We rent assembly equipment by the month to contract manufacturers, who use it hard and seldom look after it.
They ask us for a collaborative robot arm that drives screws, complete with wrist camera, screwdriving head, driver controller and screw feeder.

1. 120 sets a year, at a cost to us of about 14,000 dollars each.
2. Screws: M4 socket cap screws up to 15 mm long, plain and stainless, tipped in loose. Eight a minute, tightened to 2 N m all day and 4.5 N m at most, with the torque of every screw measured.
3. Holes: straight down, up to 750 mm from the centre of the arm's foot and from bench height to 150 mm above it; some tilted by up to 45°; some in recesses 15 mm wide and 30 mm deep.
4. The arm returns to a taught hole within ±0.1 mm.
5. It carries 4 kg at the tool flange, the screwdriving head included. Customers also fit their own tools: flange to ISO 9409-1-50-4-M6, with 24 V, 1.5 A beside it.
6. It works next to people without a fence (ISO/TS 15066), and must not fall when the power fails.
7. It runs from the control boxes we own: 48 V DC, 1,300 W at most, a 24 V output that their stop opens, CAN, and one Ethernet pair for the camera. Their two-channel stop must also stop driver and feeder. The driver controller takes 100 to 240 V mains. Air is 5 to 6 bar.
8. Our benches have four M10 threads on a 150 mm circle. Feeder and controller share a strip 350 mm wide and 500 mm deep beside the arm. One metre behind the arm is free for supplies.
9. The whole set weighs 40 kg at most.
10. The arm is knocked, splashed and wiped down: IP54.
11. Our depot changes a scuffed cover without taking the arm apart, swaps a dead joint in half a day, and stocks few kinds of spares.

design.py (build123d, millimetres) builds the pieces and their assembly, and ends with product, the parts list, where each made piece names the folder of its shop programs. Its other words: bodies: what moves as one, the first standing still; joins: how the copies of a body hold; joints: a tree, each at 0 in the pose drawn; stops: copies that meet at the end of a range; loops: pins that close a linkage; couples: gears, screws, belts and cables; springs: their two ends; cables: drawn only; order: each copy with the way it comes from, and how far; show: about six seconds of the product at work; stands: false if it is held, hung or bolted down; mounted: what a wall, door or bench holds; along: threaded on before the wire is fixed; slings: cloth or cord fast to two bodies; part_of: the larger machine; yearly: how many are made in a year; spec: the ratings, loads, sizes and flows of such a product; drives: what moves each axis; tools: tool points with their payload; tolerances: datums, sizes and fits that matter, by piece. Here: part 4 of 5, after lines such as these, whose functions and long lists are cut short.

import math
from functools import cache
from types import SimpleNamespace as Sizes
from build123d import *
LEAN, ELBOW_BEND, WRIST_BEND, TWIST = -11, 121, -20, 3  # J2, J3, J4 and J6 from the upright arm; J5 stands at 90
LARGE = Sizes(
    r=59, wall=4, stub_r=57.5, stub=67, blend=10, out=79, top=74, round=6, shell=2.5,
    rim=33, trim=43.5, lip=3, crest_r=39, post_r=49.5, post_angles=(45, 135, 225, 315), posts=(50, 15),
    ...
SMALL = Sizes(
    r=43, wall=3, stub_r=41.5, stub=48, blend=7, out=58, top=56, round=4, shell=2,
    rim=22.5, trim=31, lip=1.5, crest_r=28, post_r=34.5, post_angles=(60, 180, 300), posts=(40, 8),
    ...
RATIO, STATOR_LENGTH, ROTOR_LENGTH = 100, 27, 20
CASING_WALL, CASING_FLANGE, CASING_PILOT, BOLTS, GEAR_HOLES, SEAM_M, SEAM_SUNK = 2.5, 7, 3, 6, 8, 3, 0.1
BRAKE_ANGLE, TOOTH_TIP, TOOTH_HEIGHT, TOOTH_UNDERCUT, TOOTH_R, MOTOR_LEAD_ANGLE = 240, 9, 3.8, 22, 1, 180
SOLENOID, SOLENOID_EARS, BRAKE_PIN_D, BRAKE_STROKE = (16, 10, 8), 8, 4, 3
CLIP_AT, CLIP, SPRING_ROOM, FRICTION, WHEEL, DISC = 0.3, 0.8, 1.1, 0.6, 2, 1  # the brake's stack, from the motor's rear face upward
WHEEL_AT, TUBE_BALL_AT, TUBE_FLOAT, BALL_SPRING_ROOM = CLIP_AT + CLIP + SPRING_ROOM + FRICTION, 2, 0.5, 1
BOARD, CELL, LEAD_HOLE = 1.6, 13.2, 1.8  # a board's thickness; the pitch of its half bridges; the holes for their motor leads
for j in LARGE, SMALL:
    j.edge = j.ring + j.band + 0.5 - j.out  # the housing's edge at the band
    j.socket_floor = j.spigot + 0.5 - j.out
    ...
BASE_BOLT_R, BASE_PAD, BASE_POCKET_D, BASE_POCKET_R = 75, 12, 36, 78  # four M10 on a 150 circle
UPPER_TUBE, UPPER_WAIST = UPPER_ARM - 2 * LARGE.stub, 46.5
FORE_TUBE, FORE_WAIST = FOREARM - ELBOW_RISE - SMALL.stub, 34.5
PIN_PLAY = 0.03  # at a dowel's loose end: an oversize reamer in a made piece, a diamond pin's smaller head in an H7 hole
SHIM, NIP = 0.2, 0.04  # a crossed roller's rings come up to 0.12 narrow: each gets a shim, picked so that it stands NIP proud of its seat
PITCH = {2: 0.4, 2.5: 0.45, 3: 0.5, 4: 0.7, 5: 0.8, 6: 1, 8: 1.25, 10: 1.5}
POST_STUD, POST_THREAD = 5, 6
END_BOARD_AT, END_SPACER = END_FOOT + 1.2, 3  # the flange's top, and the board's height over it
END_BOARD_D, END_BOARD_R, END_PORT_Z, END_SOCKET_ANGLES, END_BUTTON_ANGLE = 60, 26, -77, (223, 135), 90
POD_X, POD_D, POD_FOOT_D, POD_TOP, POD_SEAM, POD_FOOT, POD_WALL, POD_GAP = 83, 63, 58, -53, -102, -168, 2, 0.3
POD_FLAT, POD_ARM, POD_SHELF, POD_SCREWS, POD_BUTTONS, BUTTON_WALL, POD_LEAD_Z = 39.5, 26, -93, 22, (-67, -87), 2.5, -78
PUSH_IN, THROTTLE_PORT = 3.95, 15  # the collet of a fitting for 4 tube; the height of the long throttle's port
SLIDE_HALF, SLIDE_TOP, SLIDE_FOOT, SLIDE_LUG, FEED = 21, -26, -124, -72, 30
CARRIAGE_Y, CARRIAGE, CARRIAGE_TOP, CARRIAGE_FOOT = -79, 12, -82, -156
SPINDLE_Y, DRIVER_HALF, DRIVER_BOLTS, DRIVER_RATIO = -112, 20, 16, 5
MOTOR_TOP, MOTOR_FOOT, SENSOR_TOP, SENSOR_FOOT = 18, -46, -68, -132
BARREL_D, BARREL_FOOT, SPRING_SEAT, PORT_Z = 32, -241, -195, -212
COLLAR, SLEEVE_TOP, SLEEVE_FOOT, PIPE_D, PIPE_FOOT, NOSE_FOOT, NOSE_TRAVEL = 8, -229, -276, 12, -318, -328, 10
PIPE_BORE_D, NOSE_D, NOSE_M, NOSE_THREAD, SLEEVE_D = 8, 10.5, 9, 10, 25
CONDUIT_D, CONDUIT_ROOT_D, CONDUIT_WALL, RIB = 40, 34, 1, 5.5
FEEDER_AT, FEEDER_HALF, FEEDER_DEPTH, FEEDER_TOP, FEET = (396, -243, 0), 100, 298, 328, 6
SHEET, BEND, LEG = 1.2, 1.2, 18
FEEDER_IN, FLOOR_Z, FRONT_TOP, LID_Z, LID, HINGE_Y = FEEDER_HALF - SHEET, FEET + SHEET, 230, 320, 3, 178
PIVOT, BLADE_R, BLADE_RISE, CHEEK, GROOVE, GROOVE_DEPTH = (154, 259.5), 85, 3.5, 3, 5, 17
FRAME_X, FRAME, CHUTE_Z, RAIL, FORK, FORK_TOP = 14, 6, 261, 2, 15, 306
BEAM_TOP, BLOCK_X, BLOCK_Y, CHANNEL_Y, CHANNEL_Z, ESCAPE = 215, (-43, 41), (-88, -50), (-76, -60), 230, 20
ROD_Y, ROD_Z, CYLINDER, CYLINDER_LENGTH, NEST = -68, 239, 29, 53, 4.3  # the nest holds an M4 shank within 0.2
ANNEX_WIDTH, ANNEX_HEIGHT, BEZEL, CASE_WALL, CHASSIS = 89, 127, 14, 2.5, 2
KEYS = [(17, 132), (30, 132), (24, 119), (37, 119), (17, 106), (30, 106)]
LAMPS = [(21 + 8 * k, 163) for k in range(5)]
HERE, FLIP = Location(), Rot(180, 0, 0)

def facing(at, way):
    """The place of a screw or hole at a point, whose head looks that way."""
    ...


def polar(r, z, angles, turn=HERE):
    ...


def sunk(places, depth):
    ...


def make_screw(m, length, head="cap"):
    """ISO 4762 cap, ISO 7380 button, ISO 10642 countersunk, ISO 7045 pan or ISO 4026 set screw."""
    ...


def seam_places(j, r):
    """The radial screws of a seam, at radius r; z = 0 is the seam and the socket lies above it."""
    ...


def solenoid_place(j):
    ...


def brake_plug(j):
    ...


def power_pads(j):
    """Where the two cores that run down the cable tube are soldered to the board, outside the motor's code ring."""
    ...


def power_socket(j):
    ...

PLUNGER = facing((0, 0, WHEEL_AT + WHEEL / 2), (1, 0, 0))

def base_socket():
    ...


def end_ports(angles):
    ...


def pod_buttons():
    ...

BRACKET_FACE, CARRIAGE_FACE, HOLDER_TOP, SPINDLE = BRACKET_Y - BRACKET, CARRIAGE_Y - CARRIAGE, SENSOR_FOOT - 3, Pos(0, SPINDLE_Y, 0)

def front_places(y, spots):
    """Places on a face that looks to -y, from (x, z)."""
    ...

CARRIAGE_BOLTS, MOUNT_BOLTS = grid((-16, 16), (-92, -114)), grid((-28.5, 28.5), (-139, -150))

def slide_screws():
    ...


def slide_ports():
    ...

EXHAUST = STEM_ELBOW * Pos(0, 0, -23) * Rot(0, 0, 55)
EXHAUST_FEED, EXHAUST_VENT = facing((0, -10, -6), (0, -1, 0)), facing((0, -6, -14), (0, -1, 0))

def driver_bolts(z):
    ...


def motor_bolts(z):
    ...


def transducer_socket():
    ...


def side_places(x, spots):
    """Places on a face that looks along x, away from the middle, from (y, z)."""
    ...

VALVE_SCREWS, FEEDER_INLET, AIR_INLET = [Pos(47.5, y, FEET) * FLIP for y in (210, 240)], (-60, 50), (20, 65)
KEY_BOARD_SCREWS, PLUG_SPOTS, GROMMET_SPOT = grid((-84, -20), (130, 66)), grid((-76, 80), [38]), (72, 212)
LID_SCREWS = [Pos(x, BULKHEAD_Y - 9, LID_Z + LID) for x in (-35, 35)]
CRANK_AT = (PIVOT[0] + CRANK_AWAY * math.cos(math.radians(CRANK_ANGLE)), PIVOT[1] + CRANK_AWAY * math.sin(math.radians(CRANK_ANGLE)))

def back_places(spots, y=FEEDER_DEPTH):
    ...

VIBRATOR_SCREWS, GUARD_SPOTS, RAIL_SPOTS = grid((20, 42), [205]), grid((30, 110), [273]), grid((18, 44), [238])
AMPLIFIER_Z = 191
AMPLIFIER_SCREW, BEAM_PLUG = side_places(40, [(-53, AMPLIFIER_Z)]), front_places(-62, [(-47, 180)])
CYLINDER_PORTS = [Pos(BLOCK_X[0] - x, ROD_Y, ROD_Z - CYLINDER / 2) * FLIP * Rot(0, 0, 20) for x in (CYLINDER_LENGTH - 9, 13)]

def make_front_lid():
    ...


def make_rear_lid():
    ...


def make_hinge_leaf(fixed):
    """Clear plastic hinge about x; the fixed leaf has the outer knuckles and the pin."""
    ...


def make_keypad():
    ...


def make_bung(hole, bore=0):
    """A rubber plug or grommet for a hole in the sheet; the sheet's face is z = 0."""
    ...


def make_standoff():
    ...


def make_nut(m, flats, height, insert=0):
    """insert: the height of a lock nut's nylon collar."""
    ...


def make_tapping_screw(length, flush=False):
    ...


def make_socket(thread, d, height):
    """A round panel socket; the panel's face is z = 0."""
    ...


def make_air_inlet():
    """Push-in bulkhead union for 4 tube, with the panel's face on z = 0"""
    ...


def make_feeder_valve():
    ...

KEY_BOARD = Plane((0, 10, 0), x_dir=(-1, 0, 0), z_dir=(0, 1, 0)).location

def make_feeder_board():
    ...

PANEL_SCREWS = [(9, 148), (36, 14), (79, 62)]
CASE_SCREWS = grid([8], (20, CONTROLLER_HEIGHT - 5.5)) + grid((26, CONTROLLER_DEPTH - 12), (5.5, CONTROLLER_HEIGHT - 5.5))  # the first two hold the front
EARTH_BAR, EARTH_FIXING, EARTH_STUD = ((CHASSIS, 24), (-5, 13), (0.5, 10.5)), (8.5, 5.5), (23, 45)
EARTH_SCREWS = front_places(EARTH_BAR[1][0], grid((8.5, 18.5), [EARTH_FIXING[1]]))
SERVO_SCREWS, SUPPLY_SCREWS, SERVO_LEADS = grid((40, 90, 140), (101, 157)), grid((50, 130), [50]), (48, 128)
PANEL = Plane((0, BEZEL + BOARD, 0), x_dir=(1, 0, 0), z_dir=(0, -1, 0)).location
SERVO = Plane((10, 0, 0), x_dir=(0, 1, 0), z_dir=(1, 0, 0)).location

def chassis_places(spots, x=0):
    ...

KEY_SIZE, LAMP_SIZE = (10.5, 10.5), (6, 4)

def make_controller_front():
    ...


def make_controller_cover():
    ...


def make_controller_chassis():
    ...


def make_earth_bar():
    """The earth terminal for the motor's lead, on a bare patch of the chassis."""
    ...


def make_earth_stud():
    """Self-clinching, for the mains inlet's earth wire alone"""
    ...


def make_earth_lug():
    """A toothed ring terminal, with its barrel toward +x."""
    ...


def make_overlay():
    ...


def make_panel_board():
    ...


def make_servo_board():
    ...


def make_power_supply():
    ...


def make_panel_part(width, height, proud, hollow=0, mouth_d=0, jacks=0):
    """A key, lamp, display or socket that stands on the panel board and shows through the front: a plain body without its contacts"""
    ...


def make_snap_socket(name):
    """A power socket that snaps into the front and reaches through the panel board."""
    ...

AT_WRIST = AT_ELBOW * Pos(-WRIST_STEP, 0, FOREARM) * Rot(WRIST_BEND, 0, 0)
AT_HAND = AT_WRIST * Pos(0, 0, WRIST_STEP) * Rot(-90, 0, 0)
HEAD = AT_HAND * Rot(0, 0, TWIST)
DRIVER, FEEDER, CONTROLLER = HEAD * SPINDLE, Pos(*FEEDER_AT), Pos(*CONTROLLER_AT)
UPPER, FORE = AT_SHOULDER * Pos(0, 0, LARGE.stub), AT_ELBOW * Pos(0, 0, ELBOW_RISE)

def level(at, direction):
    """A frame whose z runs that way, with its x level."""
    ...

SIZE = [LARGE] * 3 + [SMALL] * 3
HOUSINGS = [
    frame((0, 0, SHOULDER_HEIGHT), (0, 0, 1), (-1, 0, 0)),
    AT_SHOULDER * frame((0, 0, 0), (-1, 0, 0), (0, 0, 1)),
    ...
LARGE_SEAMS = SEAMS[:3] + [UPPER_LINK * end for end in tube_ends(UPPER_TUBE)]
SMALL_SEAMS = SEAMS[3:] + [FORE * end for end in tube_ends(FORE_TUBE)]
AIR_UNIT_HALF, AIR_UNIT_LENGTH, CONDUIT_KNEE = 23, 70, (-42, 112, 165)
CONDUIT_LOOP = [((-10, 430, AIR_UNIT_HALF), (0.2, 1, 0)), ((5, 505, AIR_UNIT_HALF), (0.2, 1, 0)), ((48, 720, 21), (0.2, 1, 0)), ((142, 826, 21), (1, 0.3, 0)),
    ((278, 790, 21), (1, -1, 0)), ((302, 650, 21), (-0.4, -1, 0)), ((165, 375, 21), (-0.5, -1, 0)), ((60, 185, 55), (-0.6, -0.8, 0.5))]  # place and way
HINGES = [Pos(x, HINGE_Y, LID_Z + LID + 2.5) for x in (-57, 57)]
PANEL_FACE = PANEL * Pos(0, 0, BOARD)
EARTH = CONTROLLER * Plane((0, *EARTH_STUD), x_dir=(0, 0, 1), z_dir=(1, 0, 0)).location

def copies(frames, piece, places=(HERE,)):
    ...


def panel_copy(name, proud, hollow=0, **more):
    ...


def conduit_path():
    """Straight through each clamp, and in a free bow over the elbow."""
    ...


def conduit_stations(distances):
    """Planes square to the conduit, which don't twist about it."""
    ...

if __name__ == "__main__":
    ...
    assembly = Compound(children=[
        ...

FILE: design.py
        FEEDER * make_feeder_valve(),  # Feeder valve-1
        *copies(FEEDER, make_screw(3, 6, "button"), VALVE_SCREWS),  # Valve screw
        FEEDER * make_front_lid(),  # Front lid-1
        *copies(FEEDER, make_tapping_screw(9.5), LID_SCREWS),  # Lid screw
        FEEDER * make_rear_lid(),  # Rear lid-1
        *copies(FEEDER, make_hinge_leaf(True), HINGES),  # Hinge fixed leaf
        *copies(FEEDER, make_hinge_leaf(False), HINGES),  # Hinge moving leaf
        FEEDER * make_keypad(),  # Keypad-1
        *copies(FEEDER, make_bung(22), front_places(0, PLUG_SPOTS)),  # Hole plug
        *copies(FEEDER, make_bung(16, 12), front_places(0, [GROMMET_SPOT])),  # Grommet
        *copies(FEEDER, make_standoff(), back_places(KEY_BOARD_SCREWS, 0)),  # Feeder standoff
        FEEDER * KEY_BOARD * make_feeder_board(),  # Feeder board-1
        *copies(FEEDER, make_screw(3, 6), back_places(KEY_BOARD_SCREWS, 10 + BOARD)),  # Feeder board screw
        *copies(FEEDER, make_socket(12, 16, 14), back_places([FEEDER_INLET])),  # Feeder socket
        *copies(FEEDER, make_air_inlet(), back_places([AIR_INLET])),  # Air inlet
        *copies(FEEDER, make_nut(12, 16, 3), [p * FLIP for p in back_places([FEEDER_INLET, AIR_INLET], FEEDER_DEPTH - SHEET)]),  # Panel nut
        CONTROLLER * make_controller_chassis(),  # Controller chassis-1
        CONTROLLER * make_controller_cover(),  # Controller cover-1
        CONTROLLER * make_controller_front(),  # Controller front-1
        *copies(CONTROLLER, make_tapping_screw(9.5, True), chassis_places(CASE_SCREWS)),  # Controller screw
        CONTROLLER * make_earth_bar(),  # Earth bar-1
        *copies(CONTROLLER, make_screw(3, 8, "sunk"), chassis_places([EARTH_FIXING])),  # Earth bar screw
        *copies(CONTROLLER, make_screw(4, 6, "pan"), EARTH_SCREWS),  # Earth screw
        EARTH * make_earth_stud(),  # Earth stud-1
        EARTH * Pos(0, 0, CHASSIS) * make_earth_lug(),  # Earth lug-1
        EARTH * Pos(0, 0, CHASSIS + 0.8) * make_nut(4, 7, 3.2, 1.8),  # Earth nut-1
        CONTROLLER * make_overlay(),  # Overlay-1
        CONTROLLER * make_power_supply(),  # Power supply-1
        *copies(CONTROLLER, make_screw(3, 6, "sunk"), chassis_places(SUPPLY_SCREWS)),  # Supply screw
        *copies(CONTROLLER, make_standoff(), [p * FLIP for p in chassis_places(SERVO_SCREWS)]),  # Servo standoff
        CONTROLLER * SERVO * make_servo_board(),  # Servo board-1
        *copies(CONTROLLER * SERVO, make_screw(3, 6), [Pos(*s, BOARD) for s in SERVO_SCREWS]),  # Servo board screw
        CONTROLLER * PANEL * make_panel_board(),  # Panel board-1
        *copies(CONTROLLER, make_tapping_screw(9.5), back_places(PANEL_SCREWS, BEZEL + BOARD)),  # Panel screw
        *copies(CONTROLLER * PANEL_FACE, make_panel_part(*KEY_SIZE, 1.5), [Pos(*k) for k in KEYS]),  # Key
        *copies(CONTROLLER * PANEL_FACE, make_panel_part(*LAMP_SIZE, 0.6), [Pos(*k) for k in LAMPS]),  # Lamp
        panel_copy("display", 0.3),  # Display-1
        panel_copy("usb", 0, 0.8),  # Usb socket-1
        panel_copy("upper_strip", 2, 1.5),  # Upper strip-1
        panel_copy("lower_strip", 2, 1.5),  # Lower strip-1
        panel_copy("stop", 1, 1.5),  # Stop socket-1
        panel_copy("round", 1, mouth_d=9.5),  # Transducer socket-1
        panel_copy("io", 2, 2.5, jacks=4),  # Io socket-1
        CONTROLLER * make_snap_socket("mains"),  # Mains socket-1
        CONTROLLER * make_snap_socket("motor"),  # Motor socket-1
        panel_copy("network", 0.5, 1),  # Network socket-1
    ])


# ================================================================ product

ALU, CAST, STEEL, SHEET_STEEL, STAINLESS, NYLON = "aluminium 6061-T6", "aluminium A356", "steel C45", "steel DC01", "stainless steel 304", "PA12"
GREY, SILVER, WHITE, BLACK, GREEN, WARM_GREY = "#66635f paint", "#b9bcc0 paint", "#dfe2e5 paint", "#1b1b1c paint", "#41615a paint", "#8b8580 paint"
ANODISED = "#1b1b1c anodised"
PIECES = {}


def made(name, material, finish, **more):
    PIECES[name] = {"folder": name.lower().replace(" ", "_"), "material": material, "finish": finish, **more}


def bought(name, what, grams=None, finish=None, material=None, **more):
    PIECES[name] = {"bought": what, **{k: v for k, v in dict(grams=grams, finish=finish, material=material).items() if v}, **more}


def threads(places, d, length, male=False, pitch=0):
    """Threads that go down from places."""
    return [{"male": male, "d": d, "pitch": pitch or PITCH[d], "from": list(p.position), "to": list((p * Pos(0, 0, -length)).position)} for p in places]


def diamond_pin(d, length):
    return f"hardened and ground diamond dowel pin {d}x{length}, shank m6, head {d - PIN_PLAY:g}"


def post_threads(length):
    return threads([HERE], 3, POST_STUD, True) + threads([Pos(0, 0, length)], 3, POST_THREAD)


made("Base", CAST, SILVER)
made("Upper arm", CAST, GREY)
made("Elbow", CAST, SILVER)
made("Forearm", CAST, GREY)
bought("Base bolt", "bench bolt M10", 30, "stainless steel", STAINLESS, hosted=True, threads=threads([HERE], 10, BASE_PAD + 2, True))
bought("Base washer", "ISO7089 M10")
bought("Arm socket", "hybrid panel socket M20, 48 V 30 A and two shielded data pairs, with plugs on short tails", 45, "nickel", "brass", threads=threads([HERE], 20, 10, True, 1.5))
for size, j, gear, motor, grams in [
    ("Large", LARGE, 25, "85x27 48 V 450 W, 1.45 N m rated, 4.1 peak", dict(race=95, spline=200, cup=80, wave=140, stator=520, rotor=190, ring=2,
        inner=1.5, outer=3, shim=1.1, brake=2.3, ball=1.3, washer=2.5, pin=2.3)),
    ("Small", SMALL, 17, "54x27 48 V 220 W, 0.58 N m rated, 1.67 peak", dict(race=40, spline=70, cup=30, wave=55, stator=240, rotor=65, ring=1.2,
        inner=1, outer=2.2, shim=0.55, brake=0.6, ball=0.5, washer=1, pin=0.7)),
]:
    made(f"{size} housing", CAST, GREY)
    made(f"{size} cap", "PC-ABS", GREY)
    made(f"{size} trim", "PC-ABS", WHITE)
    made(f"{size} output flange", ALU, "aluminium")
    made(f"{size} hub", STEEL, "blackened steel")
    made(f"{size} clamp ring", STEEL, "blackened steel")
    made(f"{size} gear case", ALU, "aluminium")
    made(f"{size} motor casing", ALU, "aluminium")
    made(f"{size} motor shaft", "alloy steel 42CrMo4", "steel")
    made(f"{size} cable tube", ALU, "aluminium")
    made(f"{size} cable bush", "acetal (POM)", "white plastic")
    made(f"{size} brake wheel", STEEL, "blackened steel")
    made(f"{size} brake hub", "stainless steel 303", "stainless steel")
    made(f"{size} drive board", "FR4", "green plastic")
    for name in "inner", "outer":
        bought(f"{size} race {name}", "sealed crossed roller bearing {}x{}x{}".format(*j.race), grams["race"], "steel", "bearing steel 100Cr6")
        bought(f"{size} ball {name}", f"BEARING {6800 + {25: 5, 17: 3}[j.ball[0]]}")
        bought(f"{size} tube ball {name}", "thin-section ball bearing {}x{}x{}".format(*j.tube_ball), grams[name], "steel", "bearing steel 100Cr6")
    for name, d in ("inner", j.race[0]), ("outer", j.race[1]):
        bought(f"{size} {name} shim", f"shim ring for a bearing's {name} ring {d}, {SHIM} to 0.32 in steps of 0.02", grams["shim"], "steel", "spring steel")
    for name, d, spring in ("brake", j.friction_d, j.brake_spring), ("ball", j.ball[1], j.ball_spring):
        bought(f"{size} {name} spring", "wave washer {}x{}, {} high, {} N as fitted".format(d, *spring), grams[name], "blackened steel", "spring steel", flexible=True)
    bought(f"{size} friction washer", f"steel-backed friction washer {j.sleeve_d}x{j.friction_d}x{FRICTION}", grams["washer"], "bronze", "steel")
    bought(f"{size} brake clip", f"spiral retaining ring for shaft {j.sleeve_d}", grams["washer"], "blackened steel", "spring steel", flexible=True)
    for name, key in ("circular spline", "spline"), ("flexspline", "cup"), ("wave generator", "wave"):
        bought(f"{size} {name}", f"strain wave reducer set size {gear}, {RATIO}:1, {j.rated} N m on average", grams[key], "steel", "alloy steel 42CrMo4")
    bought(f"{size} stator", f"frameless brushless motor {motor}", grams["stator"], "copper", "steel")
    bought(f"{size} rotor", f"frameless brushless motor {motor}", grams["rotor"], "nickel", "steel")
    bought(f"{size} shaft seal", "radial shaft seal {}x{}x{}".format(*j.seal), 2, "black rubber", "rubber NBR")
    bought(f"{size} v ring", f"V-ring seal {j.tube_d}", 0.5, "black rubber", "rubber NBR")
    bought(f"{size} motor code ring", f"incremental encoder disc with index {j.code_d}x{j.wheel_d - 1}", grams["ring"], "chrome", "glass")
    bought(f"{size} output code ring", f"absolute magnetic encoder ring {j.tube_ball[0]}x{j.tube_ball[1] - 1}", grams["ring"], "blackened steel", "steel")
    bought(f"{size} brake solenoid", "spring-applied pin brake solenoid 48 V 2 W", 9, "zinc steel", "steel")
    bought(f"{size} brake pin", "spring-applied pin brake solenoid 48 V 2 W", 1, "steel", "steel")
    bought(f"{size} solenoid screw", "ISO4762 M3x6")
    bought(f"{size} clamp screw", f"ISO10642 M{j.m}x{j.clamp_screw}")
    bought(f"{size} case screw", f"ISO4762 M{j.m}x{j.case_screw}")
    bought(f"{size} spline screw", f"ISO4762 M{j.m}x{j.spline_screw}")
    bought(f"{size} cup screw", f"ISO4762 M{j.cup_m}x{j.cup_screw}")
    bought(f"{size} hub screw", f"ISO4762 M{j.hub_m}x{j.hub_screw}")
    bought(f"{size} hub dowel", f"ISO2338 {j.dowel}x8")
    bought(f"{size} cup dowel", diamond_pin(j.cup_m, j.cup_screw), grams["pin"], "steel", "bearing steel 100Cr6")
    bought(f"{size} seam dowel", "ISO2338 {}x{}".format(*j.seam_dowel))
    for name, length in zip(("board", "cap"), j.posts):
        bought(f"{size} {name} post", f"hexagon spacer M3x{length}, male and female", round(0.2 * length, 1), "brass", "brass", threads=post_threads(length))
    bought(f"{size} cap screw", "ISO7380 M3x6", finish="blackened steel")
    bought(f"{size} seam screw", f"ISO10642 M{SEAM_M}x{j.seam_screw}")
    bought(f"{size} band", f"flat sealing band {j.seat_d}x{j.band}", round(j.seat_d / 20), "black rubber", "rubber NBR")

made("End module", ALU, WHITE)
made("Light ring", "acrylic", "#8fe8b0 plastic")
made("Tool flange", ALU, "aluminium")
made("End board", "FR4", "green plastic")
made("Camera arm", "aluminium 5052-H32", "aluminium")
made("Camera cover", NYLON, WHITE)
made("Camera hood", NYLON, WHITE)
made("Camera window", "acrylic", "clear")
PORT_THREAD = threads([HERE], 8, 12, True, 1)
bought("Tool socket", "M8 panel socket with cap, 8 poles, 24 V 1.5 A", 6, "black plastic", "brass", threads=PORT_THREAD)
bought("Free button", "push button M8, 24 V", 5, "chrome", "brass", threads=PORT_THREAD)
bought("Camera button", "snap-in push button 8, 24 V", 4, "chrome", "PA6")
bought("Light pipe", "round light pipe 3x7.5", 0.1, "clear", "acrylic")
bought("Lead grommet", "sleeve grommet 9x13", 0.3, "black rubber", "rubber")
bought("Camera", "board camera 5 MP with lens and ring light, single-pair gigabit Ethernet, 5 V 2 W", 55, "black plastic", "aluminium")
bought("End board spacer", f"spacer sleeve 3.2x6x{END_SPACER}", 0.1, "white plastic", "PA6")
made("Adapter", ALU, "#a8391d anodised")
bought("Adapter dowel", diamond_pin(6, 12), 2.3, "steel", "bearing steel 100Cr6")
for name in "Bracket", "Carriage", "Driver mount", "Barrel":
    made(name, ALU, ANODISED)

made("Collar", ALU, "#d9821e anodised", threads=threads([Pos(0, 0, BARREL_FOOT)], 20, COLLAR, False, 1))
PIECES["Barrel"]["threads"] = threads([Pos(0, 0, BARREL_FOOT) * FLIP], 20, 13, False, 1)
made("Sleeve", "brass C360", "nickel", threads=threads([Pos(0, 0, SLEEVE_TOP)], 20, SLEEVE_TOP - BARREL_FOOT + COLLAR, True, 1))
made("Vacuum pipe", "stainless steel 303", "stainless steel", threads=threads([Pos(0, 0, PIPE_FOOT) * FLIP], NOSE_M, NOSE_THREAD + 2, False, 1))
made("Nose", "stainless steel 303", "stainless steel", threads=threads([Pos(0, 0, PIPE_FOOT + NOSE_THREAD)], NOSE_M, NOSE_THREAD - 2, True, 1))
made("Bit holder", "alloy steel 42CrMo4", "blackened steel")
made("Nose spring", "spring steel", "steel")
bought("Bit", "hardened hexagon driver bit 3, 4x150, shank ISO 1173 E 6.3", 18, "steel", "tool steel O1")
SLIDE, STUD = f"air slide table, bore 16, stroke {FEED}, 6 bar", threads([HERE], 5, 4, True)
bought("Slide table", SLIDE, 90, "steel", "steel", threads=threads(sunk(slide_screws(), 7), 4, 6.5))
bought("Slide body", SLIDE, 170, "aluminium", "aluminium", threads=threads(front_places(CARRIAGE_Y, CARRIAGE_BOLTS), 4, 8) + threads(slide_ports(), 5, 5))
bought("Slide throttle", "push-in speed controller M5, 4 tube, long", 12, "white plastic", "PBT-GF30", threads=STUD)
bought("Stem elbow", "plug-in elbow, 4 tube", 3, "white plastic", "PBT-GF30")
bought("Exhaust valve", "plug-in quick exhaust valve, 4 tube", 6, "white plastic", "PBT-GF30", threads=threads([EXHAUST_VENT], 3, 4.5))
bought("Silencer", "sintered silencer M3", 1, "brass", "brass", threads=threads([HERE], 3, 3, True))
bought("Vacuum elbow", "push-in elbow M5, 6 tube", 6, "white plastic", "PBT-GF30", threads=STUD)
SENSOR, REDUCER = "rotary torque transducer 5 N m", f"planetary reducer 40, {DRIVER_RATIO}:1"
SERVO_MOTOR = "servo motor 40 with encoder, 48 V 150 W, 0.45 N m rated, 1.1 peak"
bought("Transducer case", SENSOR, 260, BLACK, "aluminium", threads=threads(driver_bolts(SENSOR_FOOT), 3, 9) + threads(motor_bolts(SENSOR_TOP), 4,
    11) + threads([transducer_socket()], 8, 6, False, 1))
bought("Transducer shaft", SENSOR, 60, "steel", "steel")
bought("Transducer plug", "round plug, six poles", 14, "nickel", "brass", threads=threads([HERE], 8, 5, True, 1))
bought("Driver reducer case", REDUCER, 110, BLACK, "steel")
bought("Driver reducer carrier", REDUCER, 70, "steel", "steel")
bought("Driver reducer sun", REDUCER, 6, "steel", "steel")
bought("Driver motor", SERVO_MOTOR, 430, BLACK, "aluminium")
bought("Driver motor shaft", SERVO_MOTOR, 25, "steel", "steel")
bought("Spindle seal", "radial shaft seal 10x14x3", 1, "black rubber", "rubber NBR")
bought("Spindle bush", "sintered bronze bush 14x18x10", 5, "bronze", "sintered bronze")
made("Upper saddle", NYLON, "#1478e0 paint")
made("Fore saddle", NYLON, "#1478e0 paint")
made("Holder plate", ALU, "aluminium")
bought("Upper strap", "cable tie 4.8x370", 2, "black plastic", "PA6", flexible=True)
bought("Fore strap", "cable tie 4.8x300", 2, "black plastic", "PA6", flexible=True)
bought("Conduit clamp", "conduit clamp 40", 25, "black plastic", "PA6")
bought("Conduit", "corrugated conduit 40, polyurethane", 190, "black plastic", "TPU", flexible=True)
bought("Air unit", "valve box 24 V 4 W, 6 bar: dump valve, 5/2 solenoid valve, vacuum ejector with valve, filter and switch, and conduit gland 40", 240,
    "black plastic", "PA6")

for name in "Feeder floor", "Feeder front", "Feeder back", "Bulkhead", "Escapement cover", "Head guard":
    made(name, SHEET_STEEL, BLACK)
made("Left side", SHEET_STEEL, GREEN)
made("Right side", SHEET_STEEL, GREEN)
for name in "Left hopper half", "Right hopper half", "Hopper end", "Blade cheek", "Blade core", "Chute rail":
    made(name, STAINLESS, "stainless steel")
made("Hopper spacer", ALU, "aluminium")
made("Feeder frame", ALU, ANODISED)
made("Beam plate", ALU, "aluminium")
made("Pivot fork", ALU, "aluminium")
made("Crank", ALU, "aluminium")
made("Feeder beam", ALU, "#77797c anodised")
made("Escapement block", ALU, ANODISED)
made("Escapement slide", "brass C360", "nickel")
made("Front lid", "acrylic", "smoked clear")
made("Rear lid", "acrylic", "clear")
made("Feeder board", "FR4", "green plastic")
bought("Feeder standoff", "STANDOFF M3x10", finish=BLACK)
GEARED, AIR_CYLINDER = "gear motor 37, 24 V 6 W, 20 rpm, 1 N m", f"compact air cylinder, bore 16, stroke {ESCAPE}, 6 bar"
bought("Gearmotor", GEARED, 170, "zinc steel", "steel", threads=threads(polar(15.5, 0, (90, 270), FLIP), 3, 6))
bought("Gearmotor shaft", GEARED, 7, "steel", "steel")
bought("Vibrator", "linear vibrator 24 V 5 W", 220, "#55585c paint", "steel", threads=threads(side_places(FRAME_X, VIBRATOR_SCREWS), 4, 8))
bought("Cylinder body", AIR_CYLINDER, 80, "aluminium", "aluminium", threads=threads(CYLINDER_PORTS, 5, 5))
bought("Cylinder rod", AIR_CYLINDER, 25, "chrome", "steel", threads=threads([facing((-25, ROD_Y, ROD_Z), (1, 0, 0))], 4, 7, True))
bought("Cylinder throttle", "push-in speed controller M5, 4 tube", 7, "white plastic", "PBT-GF30", threads=STUD)
bought("Screw sensor", "fibre-optic head", 8, "#a9b2b5 plastic", "PBT-GF30")
bought("Sensor amplifier", "fibre amplifier 24 V 1 W", 20, "aluminium", "aluminium", threads=threads(sunk(AMPLIFIER_SCREW, 20), 3, 7))
bought("Feeder valve", "5/2 solenoid valve 24 V 1 W", 60, "white plastic", "aluminium", threads=threads(sunk(VALVE_SCREWS, SHEET), 3, 6))
bought("Guard post", f"hexagon spacer M3x{FRAME_X - RAIL}, male and female", 2, "brass", "brass", threads=post_threads(FRAME_X - RAIL))
bought("Hinge fixed leaf", "acrylic hinge 40", 3, "clear", "acrylic")
bought("Hinge moving leaf", "acrylic hinge 40", 2, "clear", "acrylic")
bought("Grip", "snap-in flush pull 104x36", 22, "black plastic", "ABS")
bought("Keypad", "self-adhesive membrane keypad, three keys and four windows", 4, "#7d8088 plastic", "PET")
bought("Foot", "self-adhesive rubber foot 20x6", 2, "black rubber", "rubber")
bought("Hole plug", "blind grommet 22", 3, "black rubber", "rubber")
bought("Grommet", "grommet 16x12", 1, "black rubber", "rubber")
bought("Feeder socket", "M12 panel socket, five poles, 24 V 4 A", 15, "nickel", "brass", threads=threads([HERE], 12, 10, True, 1))
bought("Air inlet", "push-in bulkhead union M12x1, 4 tube", 14, "nickel", "brass", threads=threads([HERE], 12, 14, True, 1))
bought("Panel nut", "panel nut M12x1", 2, "nickel", "brass", threads=threads([Pos(0, 0, 3)], 12, 3, False, 1))

made("Controller chassis", "aluminium 5052-H32", WARM_GREY)
bought("Controller screw", "countersunk tapping screw 2.9x9.5", 0.5, WARM_GREY, "steel", threads=threads([Pos(0, 0, -2)], 2.9, 7.5, True, -1.1))
bought("Supply screw", "ISO10642 M3x6", finish=WARM_GREY)
bought("Servo standoff", "STANDOFF M3x10", finish=WARM_GREY)
made("Earth bar", "brass C360", "nickel")
bought("Earth bar screw", "ISO10642 M3x8", finish=WARM_GREY)
bought("Earth stud", "STUD M4x10", finish=WARM_GREY)
bought("Earth lug", "toothed ring terminal M4 for the earth wire", 1, "zinc steel", "brass")
made("Controller cover", NYLON, "#565c70 paint")
made("Controller front", NYLON, "#dcdce2 paint")
made("Overlay", "PET", "#2a2a2d plastic")
made("Servo board", "FR4", "green plastic")
made("Panel board", "FR4", "green plastic")
bought("Power supply", "enclosed power supply, 100 to 240 V in, 48 V 200 W, with fuse", 420, "zinc steel", "aluminium",
    threads=threads(chassis_places(SUPPLY_SCREWS, CHASSIS), 3, 5))
PANEL_PARTS = {
    "Display": ("five-digit LED display", "#8a3a3a plastic"), "Usb socket": ("USB socket", "black plastic"),
    "Upper strip": ("terminal strip, four poles", "#2f8f4e plastic"),
    "Lower strip": ("terminal strip, five poles", "#2f8f4e plastic"), "Stop socket": ("stop circuit socket, two channels", "black plastic"),
    "Transducer socket": ("signal socket, six poles", "black plastic"),
    "Io socket": ("I/O socket, 24 poles", "nickel"), "Network socket": ("RJ45 socket", "black plastic"),
}
for name, (what, finish) in PANEL_PARTS.items():
    bought(name, what, 4, finish, "PBT-GF30")
bought("Mains socket", "snap-in power inlet, three poles, 250 V 6 A", 6, "black plastic", "PBT-GF30")
bought("Motor socket", "snap-in motor socket, four poles, 9 A", 4, "#55585c plastic", "PBT-GF30")
bought("Key", "push key with square cap", 1, "white plastic", "PBT-GF30")
bought("Lamp", "rectangular LED lamp", 0.3, "#7fc241 plastic", "PC")

for standard, names in {
    "ISO4762 M2x10": ["Sensor screw"], "ISO4762 M2.5x18": ["Camera screw"],
    "ISO4762 M3x6": ["Guard screw", "Feeder board screw", "Servo board screw"],
    "ISO4762 M3x8": ["Cover screw"], "ISO4762 M3x10": ["Flange screw", "End board screw"], "ISO4762 M3x14": ["Rail screw"], "ISO4762 M3x20": ["Spacer screw"],
    "ISO4762 M3x25": ["Amplifier screw"], "ISO4762 M3x30": ["Transducer screw"],
    "ISO4762 M3x60": ["Cylinder screw"], "ISO4762 M4x40": ["Beam screw"], "ISO4762 M4x12": ["Camera arm screw", "Table screw", "Vibrator screw"],
    "ISO4762 M4x14": ["Carriage screw", "Fork screw"],
    "ISO4762 M4x20": ["Block screw", "Mount screw"], "ISO4762 M4x35": ["Driver motor screw"], "ISO4762 M5x16": ["Bracket screw"], "ISO4762 M6x20": ["Adapter screw"],
    "ISO7380 M3x6": ["Valve screw", "Beam plug"], "ISO7380 M3x8": ["Frame screw"], "ISO10642 M3x10": ["Gearmotor screw"], "ISO10642 M3x12": ["Plate screw"],
    "ISO4026 M3x4": ["Crank screw"], "ISO4026 M4x4": ["Holder screw", "Bit screw"],
    "TAPPING 2.9x6.5": ["Side screw", "Floor screw"], "TAPPING 2.9x9.5": ["Panel screw", "Lid screw"], "TAPPING 2.9x16": ["Hood screw", "Conduit screw"],
    "ISO7045 M3x5": ["Hopper screw"], "ISO7045 M4x6": ["Earth screw"], "ISO10511 M3": ["Rail nut"], "ISO10511 M4": ["Earth nut"],
    "ISO4032 M3": ["Spacer nut", "Hopper nut"], "ISO2338 4x10": ["Blade pin", "Blade pivot", "Bracket dowel", "Carriage dowel"],
    "ISO2338 6x18": ["Crank pin"],
}.items():
    for name in names:
        bought(name, standard)


def many(name, count, first=0):
    return [f"{name}-{first + n + 1}" for n in range(count)]


def one(*names):
    return [f"{name}-1" for name in names]


def spot(at, *point):
    return [round(v, 3) for v in (at * Pos(*point)).position]


def way(at, *direction):
    return [round(v, 5) for v in (at * Pos(*(direction or (0, 0, 1)))).position - at.position]


def of(k, name, count=1):
    """The copies of a joint piece that belong to joint k, counted from 0."""
    return many(f"{'Large' if k < 3 else 'Small'} {name}", count, k % 3 * count)


def counts(j):
    """How many of each piece a joint has: on its housing, on its output and on its rotor."""
    posts = len(j.post_angles)
    fixed = dict.fromkeys(["housing", "cap", "trim", "clamp ring", "gear case", "motor casing", "drive board", "race outer", "outer shim", "circular spline",
        "stator", "shaft seal", "ball spring", "brake solenoid"], 1)
    fixed |= {"ball outer": 2, "solenoid screw": 2, "clamp screw": BOLTS, "case screw": BOLTS, "spline screw": GEAR_HOLES, "board post": posts, "cap post": posts,
        "cap screw": posts}
    output = dict.fromkeys(["output flange", "hub", "cable tube", "cable bush", "race inner", "inner shim", "flexspline", "v ring", "tube ball inner",
        "output code ring", "hub dowel", "seam dowel", "band"], 1) | {"cup screw": GEAR_HOLES - 2, "cup dowel": 2, "hub screw": j.hub_count, "seam screw": j.seams}
    rotor = dict.fromkeys(["motor shaft", "brake hub", "brake spring", "brake clip", "tube ball outer", "wave generator", "rotor", "motor code ring"], 1)
    return fixed, output, rotor | {"ball inner": 2, "friction washer": 2}


def holder_copies(n):
    return [f"Holder plate-{n + 1}", f"Conduit clamp-{n + 1}", *many("Conduit screw", 2, 2 * n)]


LINKS = ["base", "shoulder", "upper arm", "forearm", "wrist 1", "wrist 2", "tool"]
HOUSED_IN, OUTPUT_ON = [LINKS[n] for n in (1, 2, 2, 3, 4, 5)], [LINKS[n] for n in (0, 1, 3, 4, 5, 6)]
BODIES = {name: [] for name in LINKS}
for k, j in enumerate(SIZE):
    for body, group in zip((HOUSED_IN[k], OUTPUT_ON[k], f"J{k + 1} rotor"), counts(j)):
        BODIES.setdefault(body, []).extend(copy for name, count in group.items() for copy in of(k, name, count))
    for name in "brake pin", "brake wheel":
        BODIES[f"J{k + 1} {name}"] = of(k, name)
BODIES["base"] += one("Base")
BODIES["upper arm"] += one("Upper arm", "Upper saddle", "Upper strap", "Conduit") + holder_copies(0) + many("Large band", 2, 3) + many("Large seam screw",
    2 * LARGE.seams, 3 * LARGE.seams) + many("Large seam dowel", 2, 3)
BODIES["forearm"] += one("Elbow", "Forearm") + many("Fore saddle", 2) + many("Fore strap", 2) + holder_copies(1) + holder_copies(2) + many("Small band", 2,
    3) + many("Small seam screw", 2 * SMALL.seams, 3 * SMALL.seams) + many("Small seam dowel", 2, 3)
BODIES["tool"] += one("End module", "Light ring", "Tool flange", "End board", "Free button", "Camera arm", "Lead grommet", "Camera cover", "Camera hood", "Camera",
    "Camera window", "Adapter", "Adapter dowel", "Bracket", "Slide table")
BODIES["tool"] += [c for name in ("End board spacer", "End board screw", "Tool socket", "Camera arm screw", "Hood screw", "Camera button", "Camera screw", "Bracket screw")
    for c in many(name, 2)] + many("Light pipe", 6) + many("Flange screw", 6) + many("Adapter screw", 4) + many("Table screw", 4) + many("Bracket dowel", 4)
BODIES["carriage"] = one("Slide body", "Stem elbow", "Exhaust valve", "Silencer", "Carriage", "Driver mount", "Transducer case", "Transducer plug", "Driver reducer case",
    "Driver motor", "Barrel", "Spindle seal", "Spindle bush", "Vacuum elbow", "Collar", "Sleeve", "Nose spring")
BODIES["carriage"] += many("Slide throttle", 2) + many("Carriage screw", 4) + many("Mount screw", 4) + many("Transducer screw", 4) + many("Driver motor screw", 2)
BODIES["carriage"] += many("Carriage dowel", 4)
BODIES["spindle"] = one("Transducer shaft", "Driver reducer carrier", "Bit holder", "Holder screw", "Bit screw", "Bit")
BODIES["driver rotor"] = one("Driver motor shaft", "Driver reducer sun")
BODIES["nose"] = one("Vacuum pipe", "Nose")
BODIES["crank"] = one("Gearmotor shaft", "Crank", "Crank screw", "Crank pin")
BODIES["blade"] = one("Blade core") + many("Blade cheek", 2) + many("Blade pin", 3)
BODIES["escapement"] = one("Escapement slide", "Cylinder rod")
BODIES["lid"] = one("Rear lid") + many("Hinge moving leaf", 2)

AXES = [(0, 0, 1), (1, 0, 0), (1, 0, 0), (1, 0, 0), way(AT_WRIST), way(AT_HAND)]
TRAVEL, POSE = (270, 180, 155, 180, 180, 270), (0, LEAN, ELBOW_BEND, WRIST_BEND, 90, TWIST)
JOINTS, COUPLES, DRIVES, JOINS, STOPS = [], [], [], [], []
# The ranges are the arm's own: its control keeps it clear of itself, of the head, and of controller and feeder, which stand within its reach.
# A drive's rating is its motor's through the gear at 75 %, held to the gear's limit for the average torque.
# A brake pin is held back by its coil and shot by its spring, both inside the unit that holds_by names
# Screws in joints, head and chute are set with threadlocker, and trims, caps and the camera's cover and hood on liquid gasket, which no join names
for k, j in enumerate(SIZE):
    name, at = f"J{k + 1}", spot(HOUSINGS[k], 0, 0, 0)
    JOINTS.append({"name": name, "type": "hinge", "on": LINKS[k], "moves": LINKS[k + 1], "at": at, "axis": list(AXES[k]),
        "range": [-TRAVEL[k] - POSE[k], TRAVEL[k] - POSE[k]]})
    JOINTS.append({"name": f"{name} rotor", "type": "hinge", "on": HOUSED_IN[k], "moves": f"{name} rotor", "at": at, "axis": list(AXES[k])})
    JOINTS.append({"name": f"{name} slip", "type": "hinge", "on": f"{name} rotor", "moves": f"{name} brake wheel", "at": spot(HOUSINGS[k], 0, 0, j.rear + WHEEL_AT),
        "axis": list(AXES[k]), "holds_by": of(k, "friction washer", 2)[:1] + of(k, "brake wheel")})
    plunger, brake = HOUSINGS[k] * solenoid_place(j)[0] * PLUNGER, of(k, "brake pin") + of(k, "brake solenoid")
    JOINTS.append({"name": f"{name} brake", "type": "slide", "on": HOUSED_IN[k], "moves": f"{name} brake pin", "at": spot(plunger, 0, 0, 3),
        "axis": way(plunger, 0, 0, -1), "range": [0, BRAKE_STROKE], "holds_by": brake})
    STOPS += [{"joint": f"{name} brake", "at": end, "between": brake} for end in (0, BRAKE_STROKE)]
    COUPLES.append({"follows": f"{name} rotor", "drive": name, "ratio": RATIO if k < 2 else -RATIO, "between": of(k, "wave generator") + of(k, "flexspline"),
        "unit": True})
    DRIVES.append({"joint": name, "by": of(k, "stator") + of(k, "rotor"), "rated": j.rated, "peak": j.peak, "speed": j.speed, "brake": True})
    JOINS += [of(k, a) + of(k, b) + [how] for a, b, how in [
        ("stator", "motor casing", "glue"), ("rotor", "motor shaft", "glue"), ("wave generator", "motor shaft", "press"), ("brake hub", "motor shaft", "press"),
        ("motor code ring", "brake hub", "glue"), ("tube ball outer", "brake hub", "press"), ("tube ball inner", "cable tube", "glue"),
        ("cable tube", "hub", "glue"), ("v ring", "cable tube", "press"), ("output code ring", "cable tube", "glue"), ("shaft seal", "gear case", "press"),
        ("hub dowel", "hub", "press")]]
    JOINS += [[ring, *of(k, "motor shaft"), "press"] for ring in of(k, "ball inner", 2)]
    JOINS += [[of(k, "ball outer", 2)[0], *of(k, "gear case"), "press"]] + [[pin, *of(k, "hub"), "press"] for pin in of(k, "cup dowel", 2)]
STUB_DOWELS = [f"Large seam dowel-{n}" for n in (2, 4, 5)] + [f"Small seam dowel-{n}" for n in (5, 1, 2)]
JOINS += [[pin, *of(k, "housing"), "press"] for k, pin in enumerate(STUB_DOWELS)]
JOINS += [[f"{size} seam dowel-{n}", f"{piece}-1", "press"]
    for size, n, piece in (("Large", 1, "Base"), ("Large", 3, "Elbow"), ("Small", 4, "Elbow"), ("Small", 3, "End module"))]

DOWN, ACROSS = way(HEAD, 0, 0, -1), [1, 0, 0]
JOINTS += [
    {"name": "feed", "type": "slide", "on": "tool", "moves": "carriage", "at": spot(HEAD, 0, BRACKET_FACE - 5, SLIDE_LUG), "axis": DOWN, "range": [0, FEED]},
    {"name": "spindle", "type": "hinge", "on": "carriage", "moves": "spindle", "at": spot(DRIVER, 0, 0, SENSOR_FOOT), "axis": DOWN},
    {"name": "driver rotor", "type": "hinge", "on": "carriage", "moves": "driver rotor", "at": spot(DRIVER, 0, 0, MOTOR_FOOT), "axis": DOWN},
    {"name": "nose", "type": "slide", "on": "carriage", "moves": "nose", "at": spot(DRIVER, 0, 0, SLEEVE_TOP), "axis": way(HEAD), "range": [0, NOSE_TRAVEL]},
    {"name": "crank", "type": "hinge", "on": "base", "moves": "crank", "at": spot(FEEDER, FRAME_X, *CRANK_AT), "axis": ACROSS},
    {"name": "blade", "type": "hinge", "on": "base", "moves": "blade", "at": spot(FEEDER, 0, *PIVOT), "axis": ACROSS},
    {"name": "escapement", "type": "slide", "on": "base", "moves": "escapement", "at": spot(FEEDER, 0, ROD_Y, ROD_Z), "axis": ACROSS, "range": [0, ESCAPE]},
    {"name": "lid", "type": "hinge", "on": "base", "moves": "lid", "at": spot(FEEDER * HINGES[0], 0, 0, 0), "axis": ACROSS, "range": [0, 180], "holds_by": "hand"},
]
COUPLES.append({"follows": "driver rotor", "drive": "spindle", "ratio": DRIVER_RATIO, "between": one("Driver reducer sun", "Driver reducer carrier"), "unit": True})
DRIVES += [
    {"joint": "feed", "by": one("Slide table", "Slide body"), "rated": 100, "peak": 120, "speed": 200},
    {"joint": "spindle", "by": one("Driver motor", "Driver motor shaft"), "rated": 2, "peak": 4.5, "speed": 6600},
    {"joint": "crank", "by": one("Gearmotor", "Gearmotor shaft"), "rated": 1, "peak": 2, "speed": 120},
    {"joint": "escapement", "by": one("Cylinder body", "Cylinder rod"), "rated": 75, "peak": 90, "speed": 200},
]
JOINS += [[f"{a}-1", f"{b}-1", how] for a, b, how in [
    ("Camera window", "Camera hood", "glue"), ("Lead grommet", "End module", "snap"),
    ("Adapter dowel", "Adapter", "press"), ("Spindle seal", "Barrel", "press"), ("Spindle bush", "Barrel", "press"),
    ("Driver reducer sun", "Driver motor shaft", "glue"),
    ("Stem elbow", "Slide throttle", "press"), ("Exhaust valve", "Stem elbow", "press"),
    ("Upper strap", "Upper arm", "tie"), ("Upper strap", "Upper saddle", "tie"), ("Earth stud", "Controller chassis", "press"), ("Crank pin", "Crank", "press"),
    ("Keypad", "Feeder front", "glue"), ("Overlay", "Controller front", "glue")]]
JOINS += [[f"Fore strap-{n}", other, "tie"] for n in (1, 2) for other in ("Forearm-1", f"Fore saddle-{n}")]
JOINS += [["Conduit-1", "Conduit clamp-1", "clamp"]]
JOINS += [[pin, plate, "press"] for pin in many("Blade pin", 3) for plate in ["Blade core-1", *many("Blade cheek", 2)]]
JOINS += [[copy, other, how] for names, other, how in [
    (many("Bracket dowel", 4), "Bracket-1", "press"), (many("Carriage dowel", 4), "Carriage-1", "press"), (many("Blade pivot", 2), "Pivot fork-1", "press"),
    (many("Light pipe", 6), "End module-1", "glue"), (many("Camera button", 2), "Camera cover-1", "snap"),
    (one("Mains socket", "Motor socket"), "Controller front-1", "snap"), (many("Foot", 4), "Feeder floor-1", "glue"), (["Grip-1"], "Left side-1", "snap"),
    (["Grip-2"], "Right side-1", "snap"),
    (many("Hole plug", 2) + one("Grommet"), "Feeder front-1", "snap"), (many("Feeder standoff", 4), "Feeder front-1", "press"),
    (many("Servo standoff", 6), "Controller chassis-1", "press"),
    (many("Hinge fixed leaf", 2), "Front lid-1", "glue"), (many("Hinge moving leaf", 2), "Rear lid-1", "glue"),
    (many("Key", 6) + many("Lamp", 5) + one(*PANEL_PARTS), "Panel board-1", "solder")] for copy in names]

# Supply rails. 48 V from the arm's control box (left out) through the base socket. The box limits it to 27 A behind a 30 A breaker, which every core bears:
# 4 mm2 with XT60 plugs as far as J3, 2.5 mm2 with XT30 plugs in the wrist (14.7 A with all three motors and the tool at their ratings), PTFE throughout.
# Each joint's two cores go bare end first up its cable tube and are soldered to its board, so no power plug passes a tube; they plug into the next joint's socket, and J1's into the tails of the base's.
# The stop button on the hand stick has two channels. The drives brake the arm into the box's shunt regulator, which stays on the arm's side of the contactors;
# then the rail opens and the brake pins fall in. If the power fails in motion, the brake wheels slip until the arm stands.
# Each drive board makes 12 V (0.3 A, gate drivers) and 3.3 V (0.1 A, controller, transceiver, both encoder read heads, and the memory that keeps the turn count
# while the brake holds), feeds its motor through the three-core motor lead (1.5 mm2, 0.75 in the wrist) and its brake solenoid through the brake lead.
# The end board, behind a fuse, makes 24 V (1.5 A, tool sockets, with three inputs and three outputs) and 5 V (light ring, camera, buttons).
# The driver: mains to the controller's fused 48 V 4 A supply, with an earth wire to the chassis's stud; on to the servo board, and by the motor socket, the air unit
# and conduit to the driver's motor. Encoder and transducer return the same way to the panel board (5 V, 0.5 A). Its stop socket takes both channels of the stop
# circuit through optocouplers: one shuts off the gate drivers' supply, the other their enable.
# Air unit and feeder take their 24 V from an output of the control box that the stop opens; the air unit's dump valve then vents the slide and the feeder's cylinder.
# The air unit (5 to 6 bar) switches the slide's air and the nose's vacuum, and passes the driver's leads on.
# The feeder: 24 V 1 A from its socket to the feeder board, which switches gear motor, vibrator and valve and reads the keypad and the screw sensor's amplifier;
# the same socket carries "screw ready" and "empty" to the robot and "hold" from it; air from its inlet through the valve to the escapement's cylinder.
# The plug-in leads and hoses that run over the bench, between these units and to their supplies, are left off
CABLES = []


def on(body, at, point, direction):
    return [body, spot(at, *point), way(at, *direction)]


def backward(points):
    return [[body, at, [-v for v in direction]] for body, at, direction in points[::-1]]


def cable(d, points, finish="black rubber"):
    CABLES.append({"d": d, "finish": finish, "through": points})


def tube_run(k, lane):
    """Down joint k's cable tube to its output seam, in one of four lanes."""
    j = SIZE[k]
    x, y = (side * (j.power_d / 2 + 0.2) for side in ((-1, 1), (1, 1), (-1, -1), (1, -1))[lane])
    return [on(body, HOUSINGS[k], (x, y, z), (0, 0, -1)) for body, z in ((HOUSED_IN[k], j.board_at - 3), (OUTPUT_ON[k], j.hub_at), (OUTPUT_ON[k], j.socket_floor - 5))]


def stub_run(k, lane):
    """From the notch in joint k's board down beside its motor and out of its stub."""
    j, y = SIZE[k], (0.5, 1.5, -1.5, -0.5)[lane] * (SIZE[k].power_d + 0.2)
    gap = j.stator_d / 2 + CASING_WALL + 4.3
    return [on(HOUSED_IN[k], HOUSINGS[k], point, direction) for point, direction in [
        ((gap, y, j.board_at - 5), (0, 0, -1)), ((gap, y, 19), (0, 0, -1)), ((gap + 14, y, 5), (1, 0, 0))]]


def from_board(k, lane, run):
    """A lead from its pad or plug on joint k's board into the tube or the stub; the camera's passes over the board from the one to the other."""
    j = SIZE[k]
    if lane == CAMERA_LANE:
        start = (j.plug_x / 2 + 5, -2, j.board_at + 9), (-1 if run is tube_run else 1, 0, 0)
    elif run is tube_run:
        start = ((0, -j.plug_y, j.board_at + 8), (0, 1, 0.1)) if lane == DATA_LANE else ((*power_pads(j)[lane], j.board_at + BOARD), (0.2, -0.5, 1))
    else:
        plug = spot(power_socket(j), j.plug[0] / 2, (lane - 0.5) * j.plug[1], j.plug[1] / 2 + 0.5), way(power_socket(j), 1, 0, 0)
        start = ((j.plug_x - 1, -9, j.board_at + 8), (1, 0.5, 0)) if lane == DATA_LANE else plug
    return [on(HOUSED_IN[k], HOUSINGS[k], *start), *run(k, lane)]


def head_lead(d, points, body="tool", finish="black rubber"):
    cable(d, [on(body, HEAD, point, direction) for point, direction in points], finish)


END_TOP = END_BOARD_AT + END_SPACER + BOARD
DATA_LANE, CAMERA_LANE = 2, 3
TO_CAMERA = [((29, 0, POD_LEAD_Z + 2), (1, 0, 0)), ((48, 0, POD_LEAD_Z + 2), (1, 0, 0)), ((POD_X - 22, 8, -77), (1, 0, 0)), ((POD_X - 8, 3, -77), (1, -0.5, 0)),
    ((POD_X + 1.5, 0, POD_SHELF), (0, 0, -1))]
for lane, finish in enumerate(("red rubber", "black rubber", "grey rubber", "green rubber")):
    y, tube, stub = 4 * lane - 6, *([from_board(k, lane, run) for k in range(6)] for run in (tube_run, stub_run))
    end = TO_CAMERA if lane == CAMERA_LANE else [((0, 9, END_TOP + 6) if lane == DATA_LANE else (5 * lane - 2.5, -9, END_TOP + 10), (0, 0, -1))]
    runs = [
        [on("base", base_socket(), (0, y, -10), (0, 0, -1)), *backward(tube[0])], stub[0] + backward(tube[1]),
        stub[1] + [on("upper arm", UPPER, (y, 10, UPPER_TUBE / 2), (0, 0, 1))] + backward(stub[2]),
        tube[2] + [on("forearm", FORE, (x, y, z), (0, 0, 1)) for x, z in ((0, 10), (8, FORE_TUBE / 2))] + backward(stub[3]),
        tube[3] + backward(stub[4]), tube[4] + backward(stub[5]), tube[5] + [on("tool", HEAD, *p) for p in end],
    ]
    if lane == CAMERA_LANE:
        cable(2.5, runs[0] + [p for run in runs[1:] for p in run[1:]], finish)
    else:
        for n, run in enumerate(runs):
            cable(3 if lane == DATA_LANE else SIZE[min(n, 5)].power_d, run, finish)
for k, j in enumerate(SIZE):
    lead, brake = HOUSINGS[k] * polar(j.lead_r, 0, [MOTOR_LEAD_ANGLE])[0], HOUSINGS[k] * solenoid_place(j)[0]
    cable(j.lead_d, [on(HOUSED_IN[k], lead, (x, 0, z), (0, 0, 1)) for x,
        z in ((0, j.stator_at + STATOR_LENGTH), (0, j.rear), (j.lead_pad_r - j.lead_r, j.board_at))], "orange rubber")
    cable(1.5, [on(HOUSED_IN[k], brake, (11, SOLENOID[1] / 2, 3), (0, 1, 0)), on(HOUSED_IN[k], HOUSINGS[k] * brake_plug(j), (0, 0, -3.5), (0, 0, 1))], "blue rubber")
head_lead(2.5, [((19, 2, END_TOP + 4), (0, 0, 1)), ((29, 0, POD_LEAD_Z - 1), (1, 0, 0)), ((48, 0, POD_LEAD_Z - 1), (1, 0, 0)), ((POD_X - 22, 7, -83), (1, 0, 0)),
    ((POD_X - 9, 3, -81), (1, -0.5, 0)), ((POD_X - 1.5, 0, POD_SHELF), (0, 0, -1))])
for button, y in zip(pod_buttons(), (-2, 2)):
    for z in -0.7, 0.7:
        head_lead(1, [((19, -8 + z, END_TOP + 4), (0, 0, 1)), ((29, y, POD_LEAD_Z + z), (1, 0, 0)), ((48, y, POD_LEAD_Z + z), (1, 0, 0)),
            ((POD_X - 22, -7, z - 80), (1, -0.3, 0)), (tuple((button * Pos(2 * z, 0, -12)).position), (0, -1, 0))])
for d, y, angle in [*((3, 0, angle) for angle in END_SOCKET_ANGLES), (1, -1.5, END_BUTTON_ANGLE), (1, 1.5, END_BUTTON_ANGLE)]:
    port = HEAD * end_ports([angle])[0]
    cable(d, [on("tool", port, (0, y, -12), (0, 0, -1)), on("tool", port, (END_PORT_Z - END_TOP - 4, y, -22), (1, 0, 0))])

CONDUIT_LENGTH = conduit_path().length
CONDUIT_POINTS = list(zip(["upper arm"] * 4 + ["forearm"] * 5, conduit_stations(CONDUIT_LENGTH * part for part in (0, 0.13, 0.24, 0.35, 0.56, 0.69, 0.81, 0.91, 1))))


def floor_run(x=0, y=0):
    """From the air unit to the conduit's bow."""
    body, plane = CONDUIT_POINTS[0]
    return [*(on("base", level(*place), (-x, -y, 0), (0, 0, 1)) for place in CONDUIT_LOOP), on("shoulder", Pos(-y, x, 0), CONDUIT_KNEE, (-0.55, 0.1, 0.83)),
        on(body, plane.location, (x, y, 0), (0, 0, 1))]


cable(CONDUIT_D, floor_run(), "black plastic")  # the conduit's lower end, drawn without its ribs
for d, x, y, ending in [
    (6.5, -4, -6, [((22, -128, 24), (0.2, 0, -1)), ((27, -132, -5), (0, 0, -1)), ((18, -138, -22), (-1, -0.3, -0.3))]),  # motor
    (5.5, 3, -6, [((8, -138, MOTOR_TOP - 2), (0.1, -0.1, -1))]),  # encoder
    (4.5, 0, 0, [((24, -137, 30), (0.3, -0.2, -1)), ((27, -152, 5), (-0.3, -1, 0)), ((8, -152, 20), (-1, 0, 0)), ((-11, -139.5, SENSOR_TOP + 34), (0, 0, -1))]),  # transducer
    (6, 7, 0, [((30, -118, 20), (0.2, 0, -1)), ((34, -124, -70), (0, 0, -1)), ((34, -136, -150), (0, 0, -1)), ((11, -138, PORT_Z + 13), (-0.64, 0, -0.77))]),  # vacuum
    (4, -6, 1, [((34, -104, 32), (0.4, 0.5, -0.8)), ((44, -82, 2), (0, 0.5, -0.9)), ((30.5, -73, SLIDE_TOP + THROTTLE_PORT), (-1, 0, 0))]),  # air, down
    (4, 0, 6, [((26, -104, 30), (0.1, 0.5, -1)), ((22, -86, -10), (-0.5, 0, -1)), ((-8, -86, -35), (-1, 0, -0.4)),
        (spot(EXHAUST * EXHAUST_FEED, 0, 0, 0), way(EXHAUST, 0, 1, 0))]),  # air, up
]:
    inside = [on(body, plane.location, (x, y, 0), (0, 0, 1)) for body, plane in CONDUIT_POINTS[1:]]
    slack = [on("forearm", Pos(x / 2, 0, y), (-70, -325, 550), (-0.6, -0.8, 0.1)), on("wrist 2", Pos(x, y / 2, y), (-138, -450, 562), (-0.2, -1, -0.15)),
        on("carriage", HEAD, (x - 14, y - 126, 78), (0.45, -0.2, -0.87))]
    cable(d, floor_run(x, y) + inside + slack + [on("carriage", HEAD, point, direction) for point, direction in ending])


def feeder_lead(d, points, finish="black rubber", at=FEEDER):
    cable(d, [on("base", at, point, direction) for point, direction in points], finish)

for port, bow, low, x in zip(CYLINDER_PORTS, (-118, -88), (147, 157), (-2.3, 2.3)):
    gx, gz = GROMMET_SPOT[0] + x, GROMMET_SPOT[1] - 2
    through = [((bow, -48, 195), (0.1, 0.2, -1)), ((-25, -42, low), (1, 0.1, 0)), ((gx - 14, -30, 190), (0.5, 0.3, 0.8)), ((gx, -3, gz), (0, 1, 0.2)),
        ((gx, 12, gz), (0, 1, 0)), ((70 + x, 110, 120), (0, 0.6, -0.8)), ((47.5, 215 + 3 * x, FLOOR_Z + 22), (0, 0, -1))]
    cable(4, [on("base", FEEDER * port, (-14, 0, 8), (-1, 0, 0))] + [on("base", FEEDER, *p) for p in through])
feeder_lead(4, [((AIR_INLET[0], FEEDER_DEPTH - 14, AIR_INLET[1]), (0, -1, 0)), ((47.5, 236, FLOOR_Z + 22), (0, 0, -1))], "blue rubber")
feeder_lead(2, [((44, -91, 250), (1, 0, 0)), ((55, -76, 232), (0, 0.7, -0.7)), ((46, -53, 172), (-0.5, 0, -0.9)), ((10, -53, AMPLIFIER_Z - 7), (0, 0, 1))],
    "grey rubber")
feeder_lead(2, [((-5, -46, AMPLIFIER_Z), (0, 1, 0)), ((20, -20, 168), (1, 0.2, 0)), ((GROMMET_SPOT[0], -10, GROMMET_SPOT[1] + 2), (0.1, 1, 0.4)),
    ((GROMMET_SPOT[0], 8, GROMMET_SPOT[1] + 3), (0, 1, 0)),
                ((40, 6, 150), (-0.7, 0, -0.7)), ((0, 8, 140), (-1, 0.2, 0)), ((-33, 18, 128), (0, -0.3, -1))], "grey rubber")
feeder_lead(4, [((FEEDER_INLET[0], FEEDER_DEPTH - 10, FEEDER_INLET[1]), (0, -1, 0)), ((-72, 20, 68), (0, -1, 0))])
feeder_lead(3, [((FRAME_X + FRAME + 58, *CRANK_AT), (1, 0, 0)), ((88, CRANK_AT[0], 160), (0, 0, -1)), ((15, 85, 100), (-1, -0.3, 0)), ((-22, 20, 100), (0, -1, 0))],
    "red rubber")
feeder_lead(3, [((-8, 30, 190), (0, 0, -1)), ((-22, 20, 114), (0, -1, 0))], "red rubber")
feeder_lead(2, [((47.5, 259, FLOOR_Z + 30), (0, 0, 1)), ((0, 200, 60), (-0.6, -0.8, 0)), ((-22, 20, 86), (0, -1, 0))], "red rubber")
feeder_lead(1, [((-65, 0.5, 106), (0, 1, 0)), ((-65, 10, 106), (0, 1, 0))], "grey rubber")
feeder_lead(6, [((24, BEZEL + 4, 78), (0, 1, 0)), ((24, 30, 74), (0, 1, 0))], at=CONTROLLER)
feeder_lead(2.5, [((24, BEZEL + 4, 69), (0, 1, 0)), ((13, EARTH_STUD[0], 71), (-1, 0, 0)), ((CHASSIS + 1.9, EARTH_STUD[0], EARTH_STUD[1] + 13), (0, 0, -1))],
    "green rubber", CONTROLLER)
feeder_lead(4, [((20, 135, 86), (0, 0, 1)), ((20, 132, 112), (-0.4, 0, 1))], "red rubber", CONTROLLER)
feeder_lead(4, [((20, 48, 128), (1, 0, 0)), ((44, 30, 90), (0, -0.2, -1)), ((38, 24, 55), (-0.5, -0.2, -0.8)), ((24, BEZEL + 4, 44), (0, -1, 0))], "orange rubber",
    CONTROLLER)
feeder_lead(3, [((20, 70, 155), (1, 0, 0)), ((40, BEZEL + BOARD, 140), (0, -1, 0))], "grey rubber", CONTROLLER)


def put(names, direction=None, travel=60, **more):
    return {"put": names, **({"from": direction, "travel": travel} if direction else {}), **more}


def screws(names, at, places, travel=40):
    """One step for each screw of a set whose heads look different ways."""
    return [put([name], way(at * place), travel) for name, place in zip(names, places)]


def group(name, *steps):
    return {"group": name, "steps": list(steps)}


def module_steps(k):
    j, name = SIZE[k], f"J{k + 1}"
    rear, front, posts = way(HOUSINGS[k]), way(HOUSINGS[k], 0, 0, -1), len(j.post_angles)
    balls, washers = [list(pair) for pair in zip(of(k, "ball inner", 2), of(k, "ball outer", 2))], of(k, "friction washer", 2)
    return [
        group(f"{name} shaft", put(of(k, "motor shaft")), put(of(k, "rotor"), rear), put(balls[1], rear)),
        group(f"{name} stator", put(of(k, "motor casing")), put(of(k, "ball spring"), front), put(of(k, "stator"), front)),
        group(f"{name} brake", put(of(k, "brake hub")), put(of(k, "tube ball inner") + of(k, "tube ball outer"), rear), put(washers[1:], front),
              put(of(k, "brake wheel"), front), put(washers[:1], front), put(of(k, "brake spring"), front), put(of(k, "brake clip"), in_place="wound")),
        # The front bearing's inner ring is backed through the seal's bore while the shaft is pressed in
        group(f"{name} motor", put(of(k, "gear case")), put(balls[0], rear), put([f"@{name} shaft"], rear), put(of(k, "shaft seal"), front),
              put([f"@{name} stator"], rear, 70), put([f"@{name} brake"], rear), put(of(k, "motor code ring"), rear),
              put(of(k, "brake solenoid") + of(k, "brake pin"), rear), put(of(k, "solenoid screw", 2), rear),
              put(of(k, "wave generator"), front), put(of(k, "circular spline"), front), put(of(k, "spline screw", GEAR_HOLES), front)),
        group(f"{name} output", put(of(k, "hub")), put(of(k, "inner shim"), front), put(of(k, "race inner") + of(k, "race outer"), front),
              put(of(k, "cup dowel", 2), rear), put(of(k, "flexspline"), rear), put(of(k, "cup screw", GEAR_HOLES - 2), rear),
              put(of(k, "cable tube"), rear), put(of(k, "v ring"), rear, 80), put(of(k, "hub dowel"), front)),
        group(name, put(of(k, "housing")), put([STUB_DOWELS[k]], way(HOUSINGS[k], 1, 0, 0), 30), put(of(k, "outer shim"), front), put([f"@{name} output"], front, 130),
              put(of(k, "clamp ring"), front), put(of(k, "clamp screw", BOLTS), front),
              put(of(k, "cable bush"), front), put(of(k, "output flange"), front), put(of(k, "hub screw", j.hub_count), front),
              put([f"@{name} motor"], rear, 120), put(of(k, "case screw", BOLTS), rear, 120),
              put(of(k, "output code ring"), rear), put(of(k, "board post", posts), rear, 80), put(of(k, "drive board"), rear), put(of(k, "cap post", posts), rear)),
    ]


def seam_steps(j, n):
    size, seam = ("Large", LARGE_SEAMS[n]) if j is LARGE else ("Small", SMALL_SEAMS[n])
    return [*screws(many(f"{size} seam screw", j.seams, n * j.seams), seam, seam_places(j, 0), 15), put([f"{size} band-{n + 1}"], in_place="wound")]


UP, UNDER, LEFT, RIGHT, FRONT, BACK = [0, 0, 1], [0, 0, -1], [-1, 0, 0], [1, 0, 0], [0, -1, 0], [0, 1, 0]
AHEAD, BEHIND, POD_WAY = way(HEAD, 0, -1, 0), way(HEAD, 0, 1, 0), way(HEAD, 1, 0, 0)
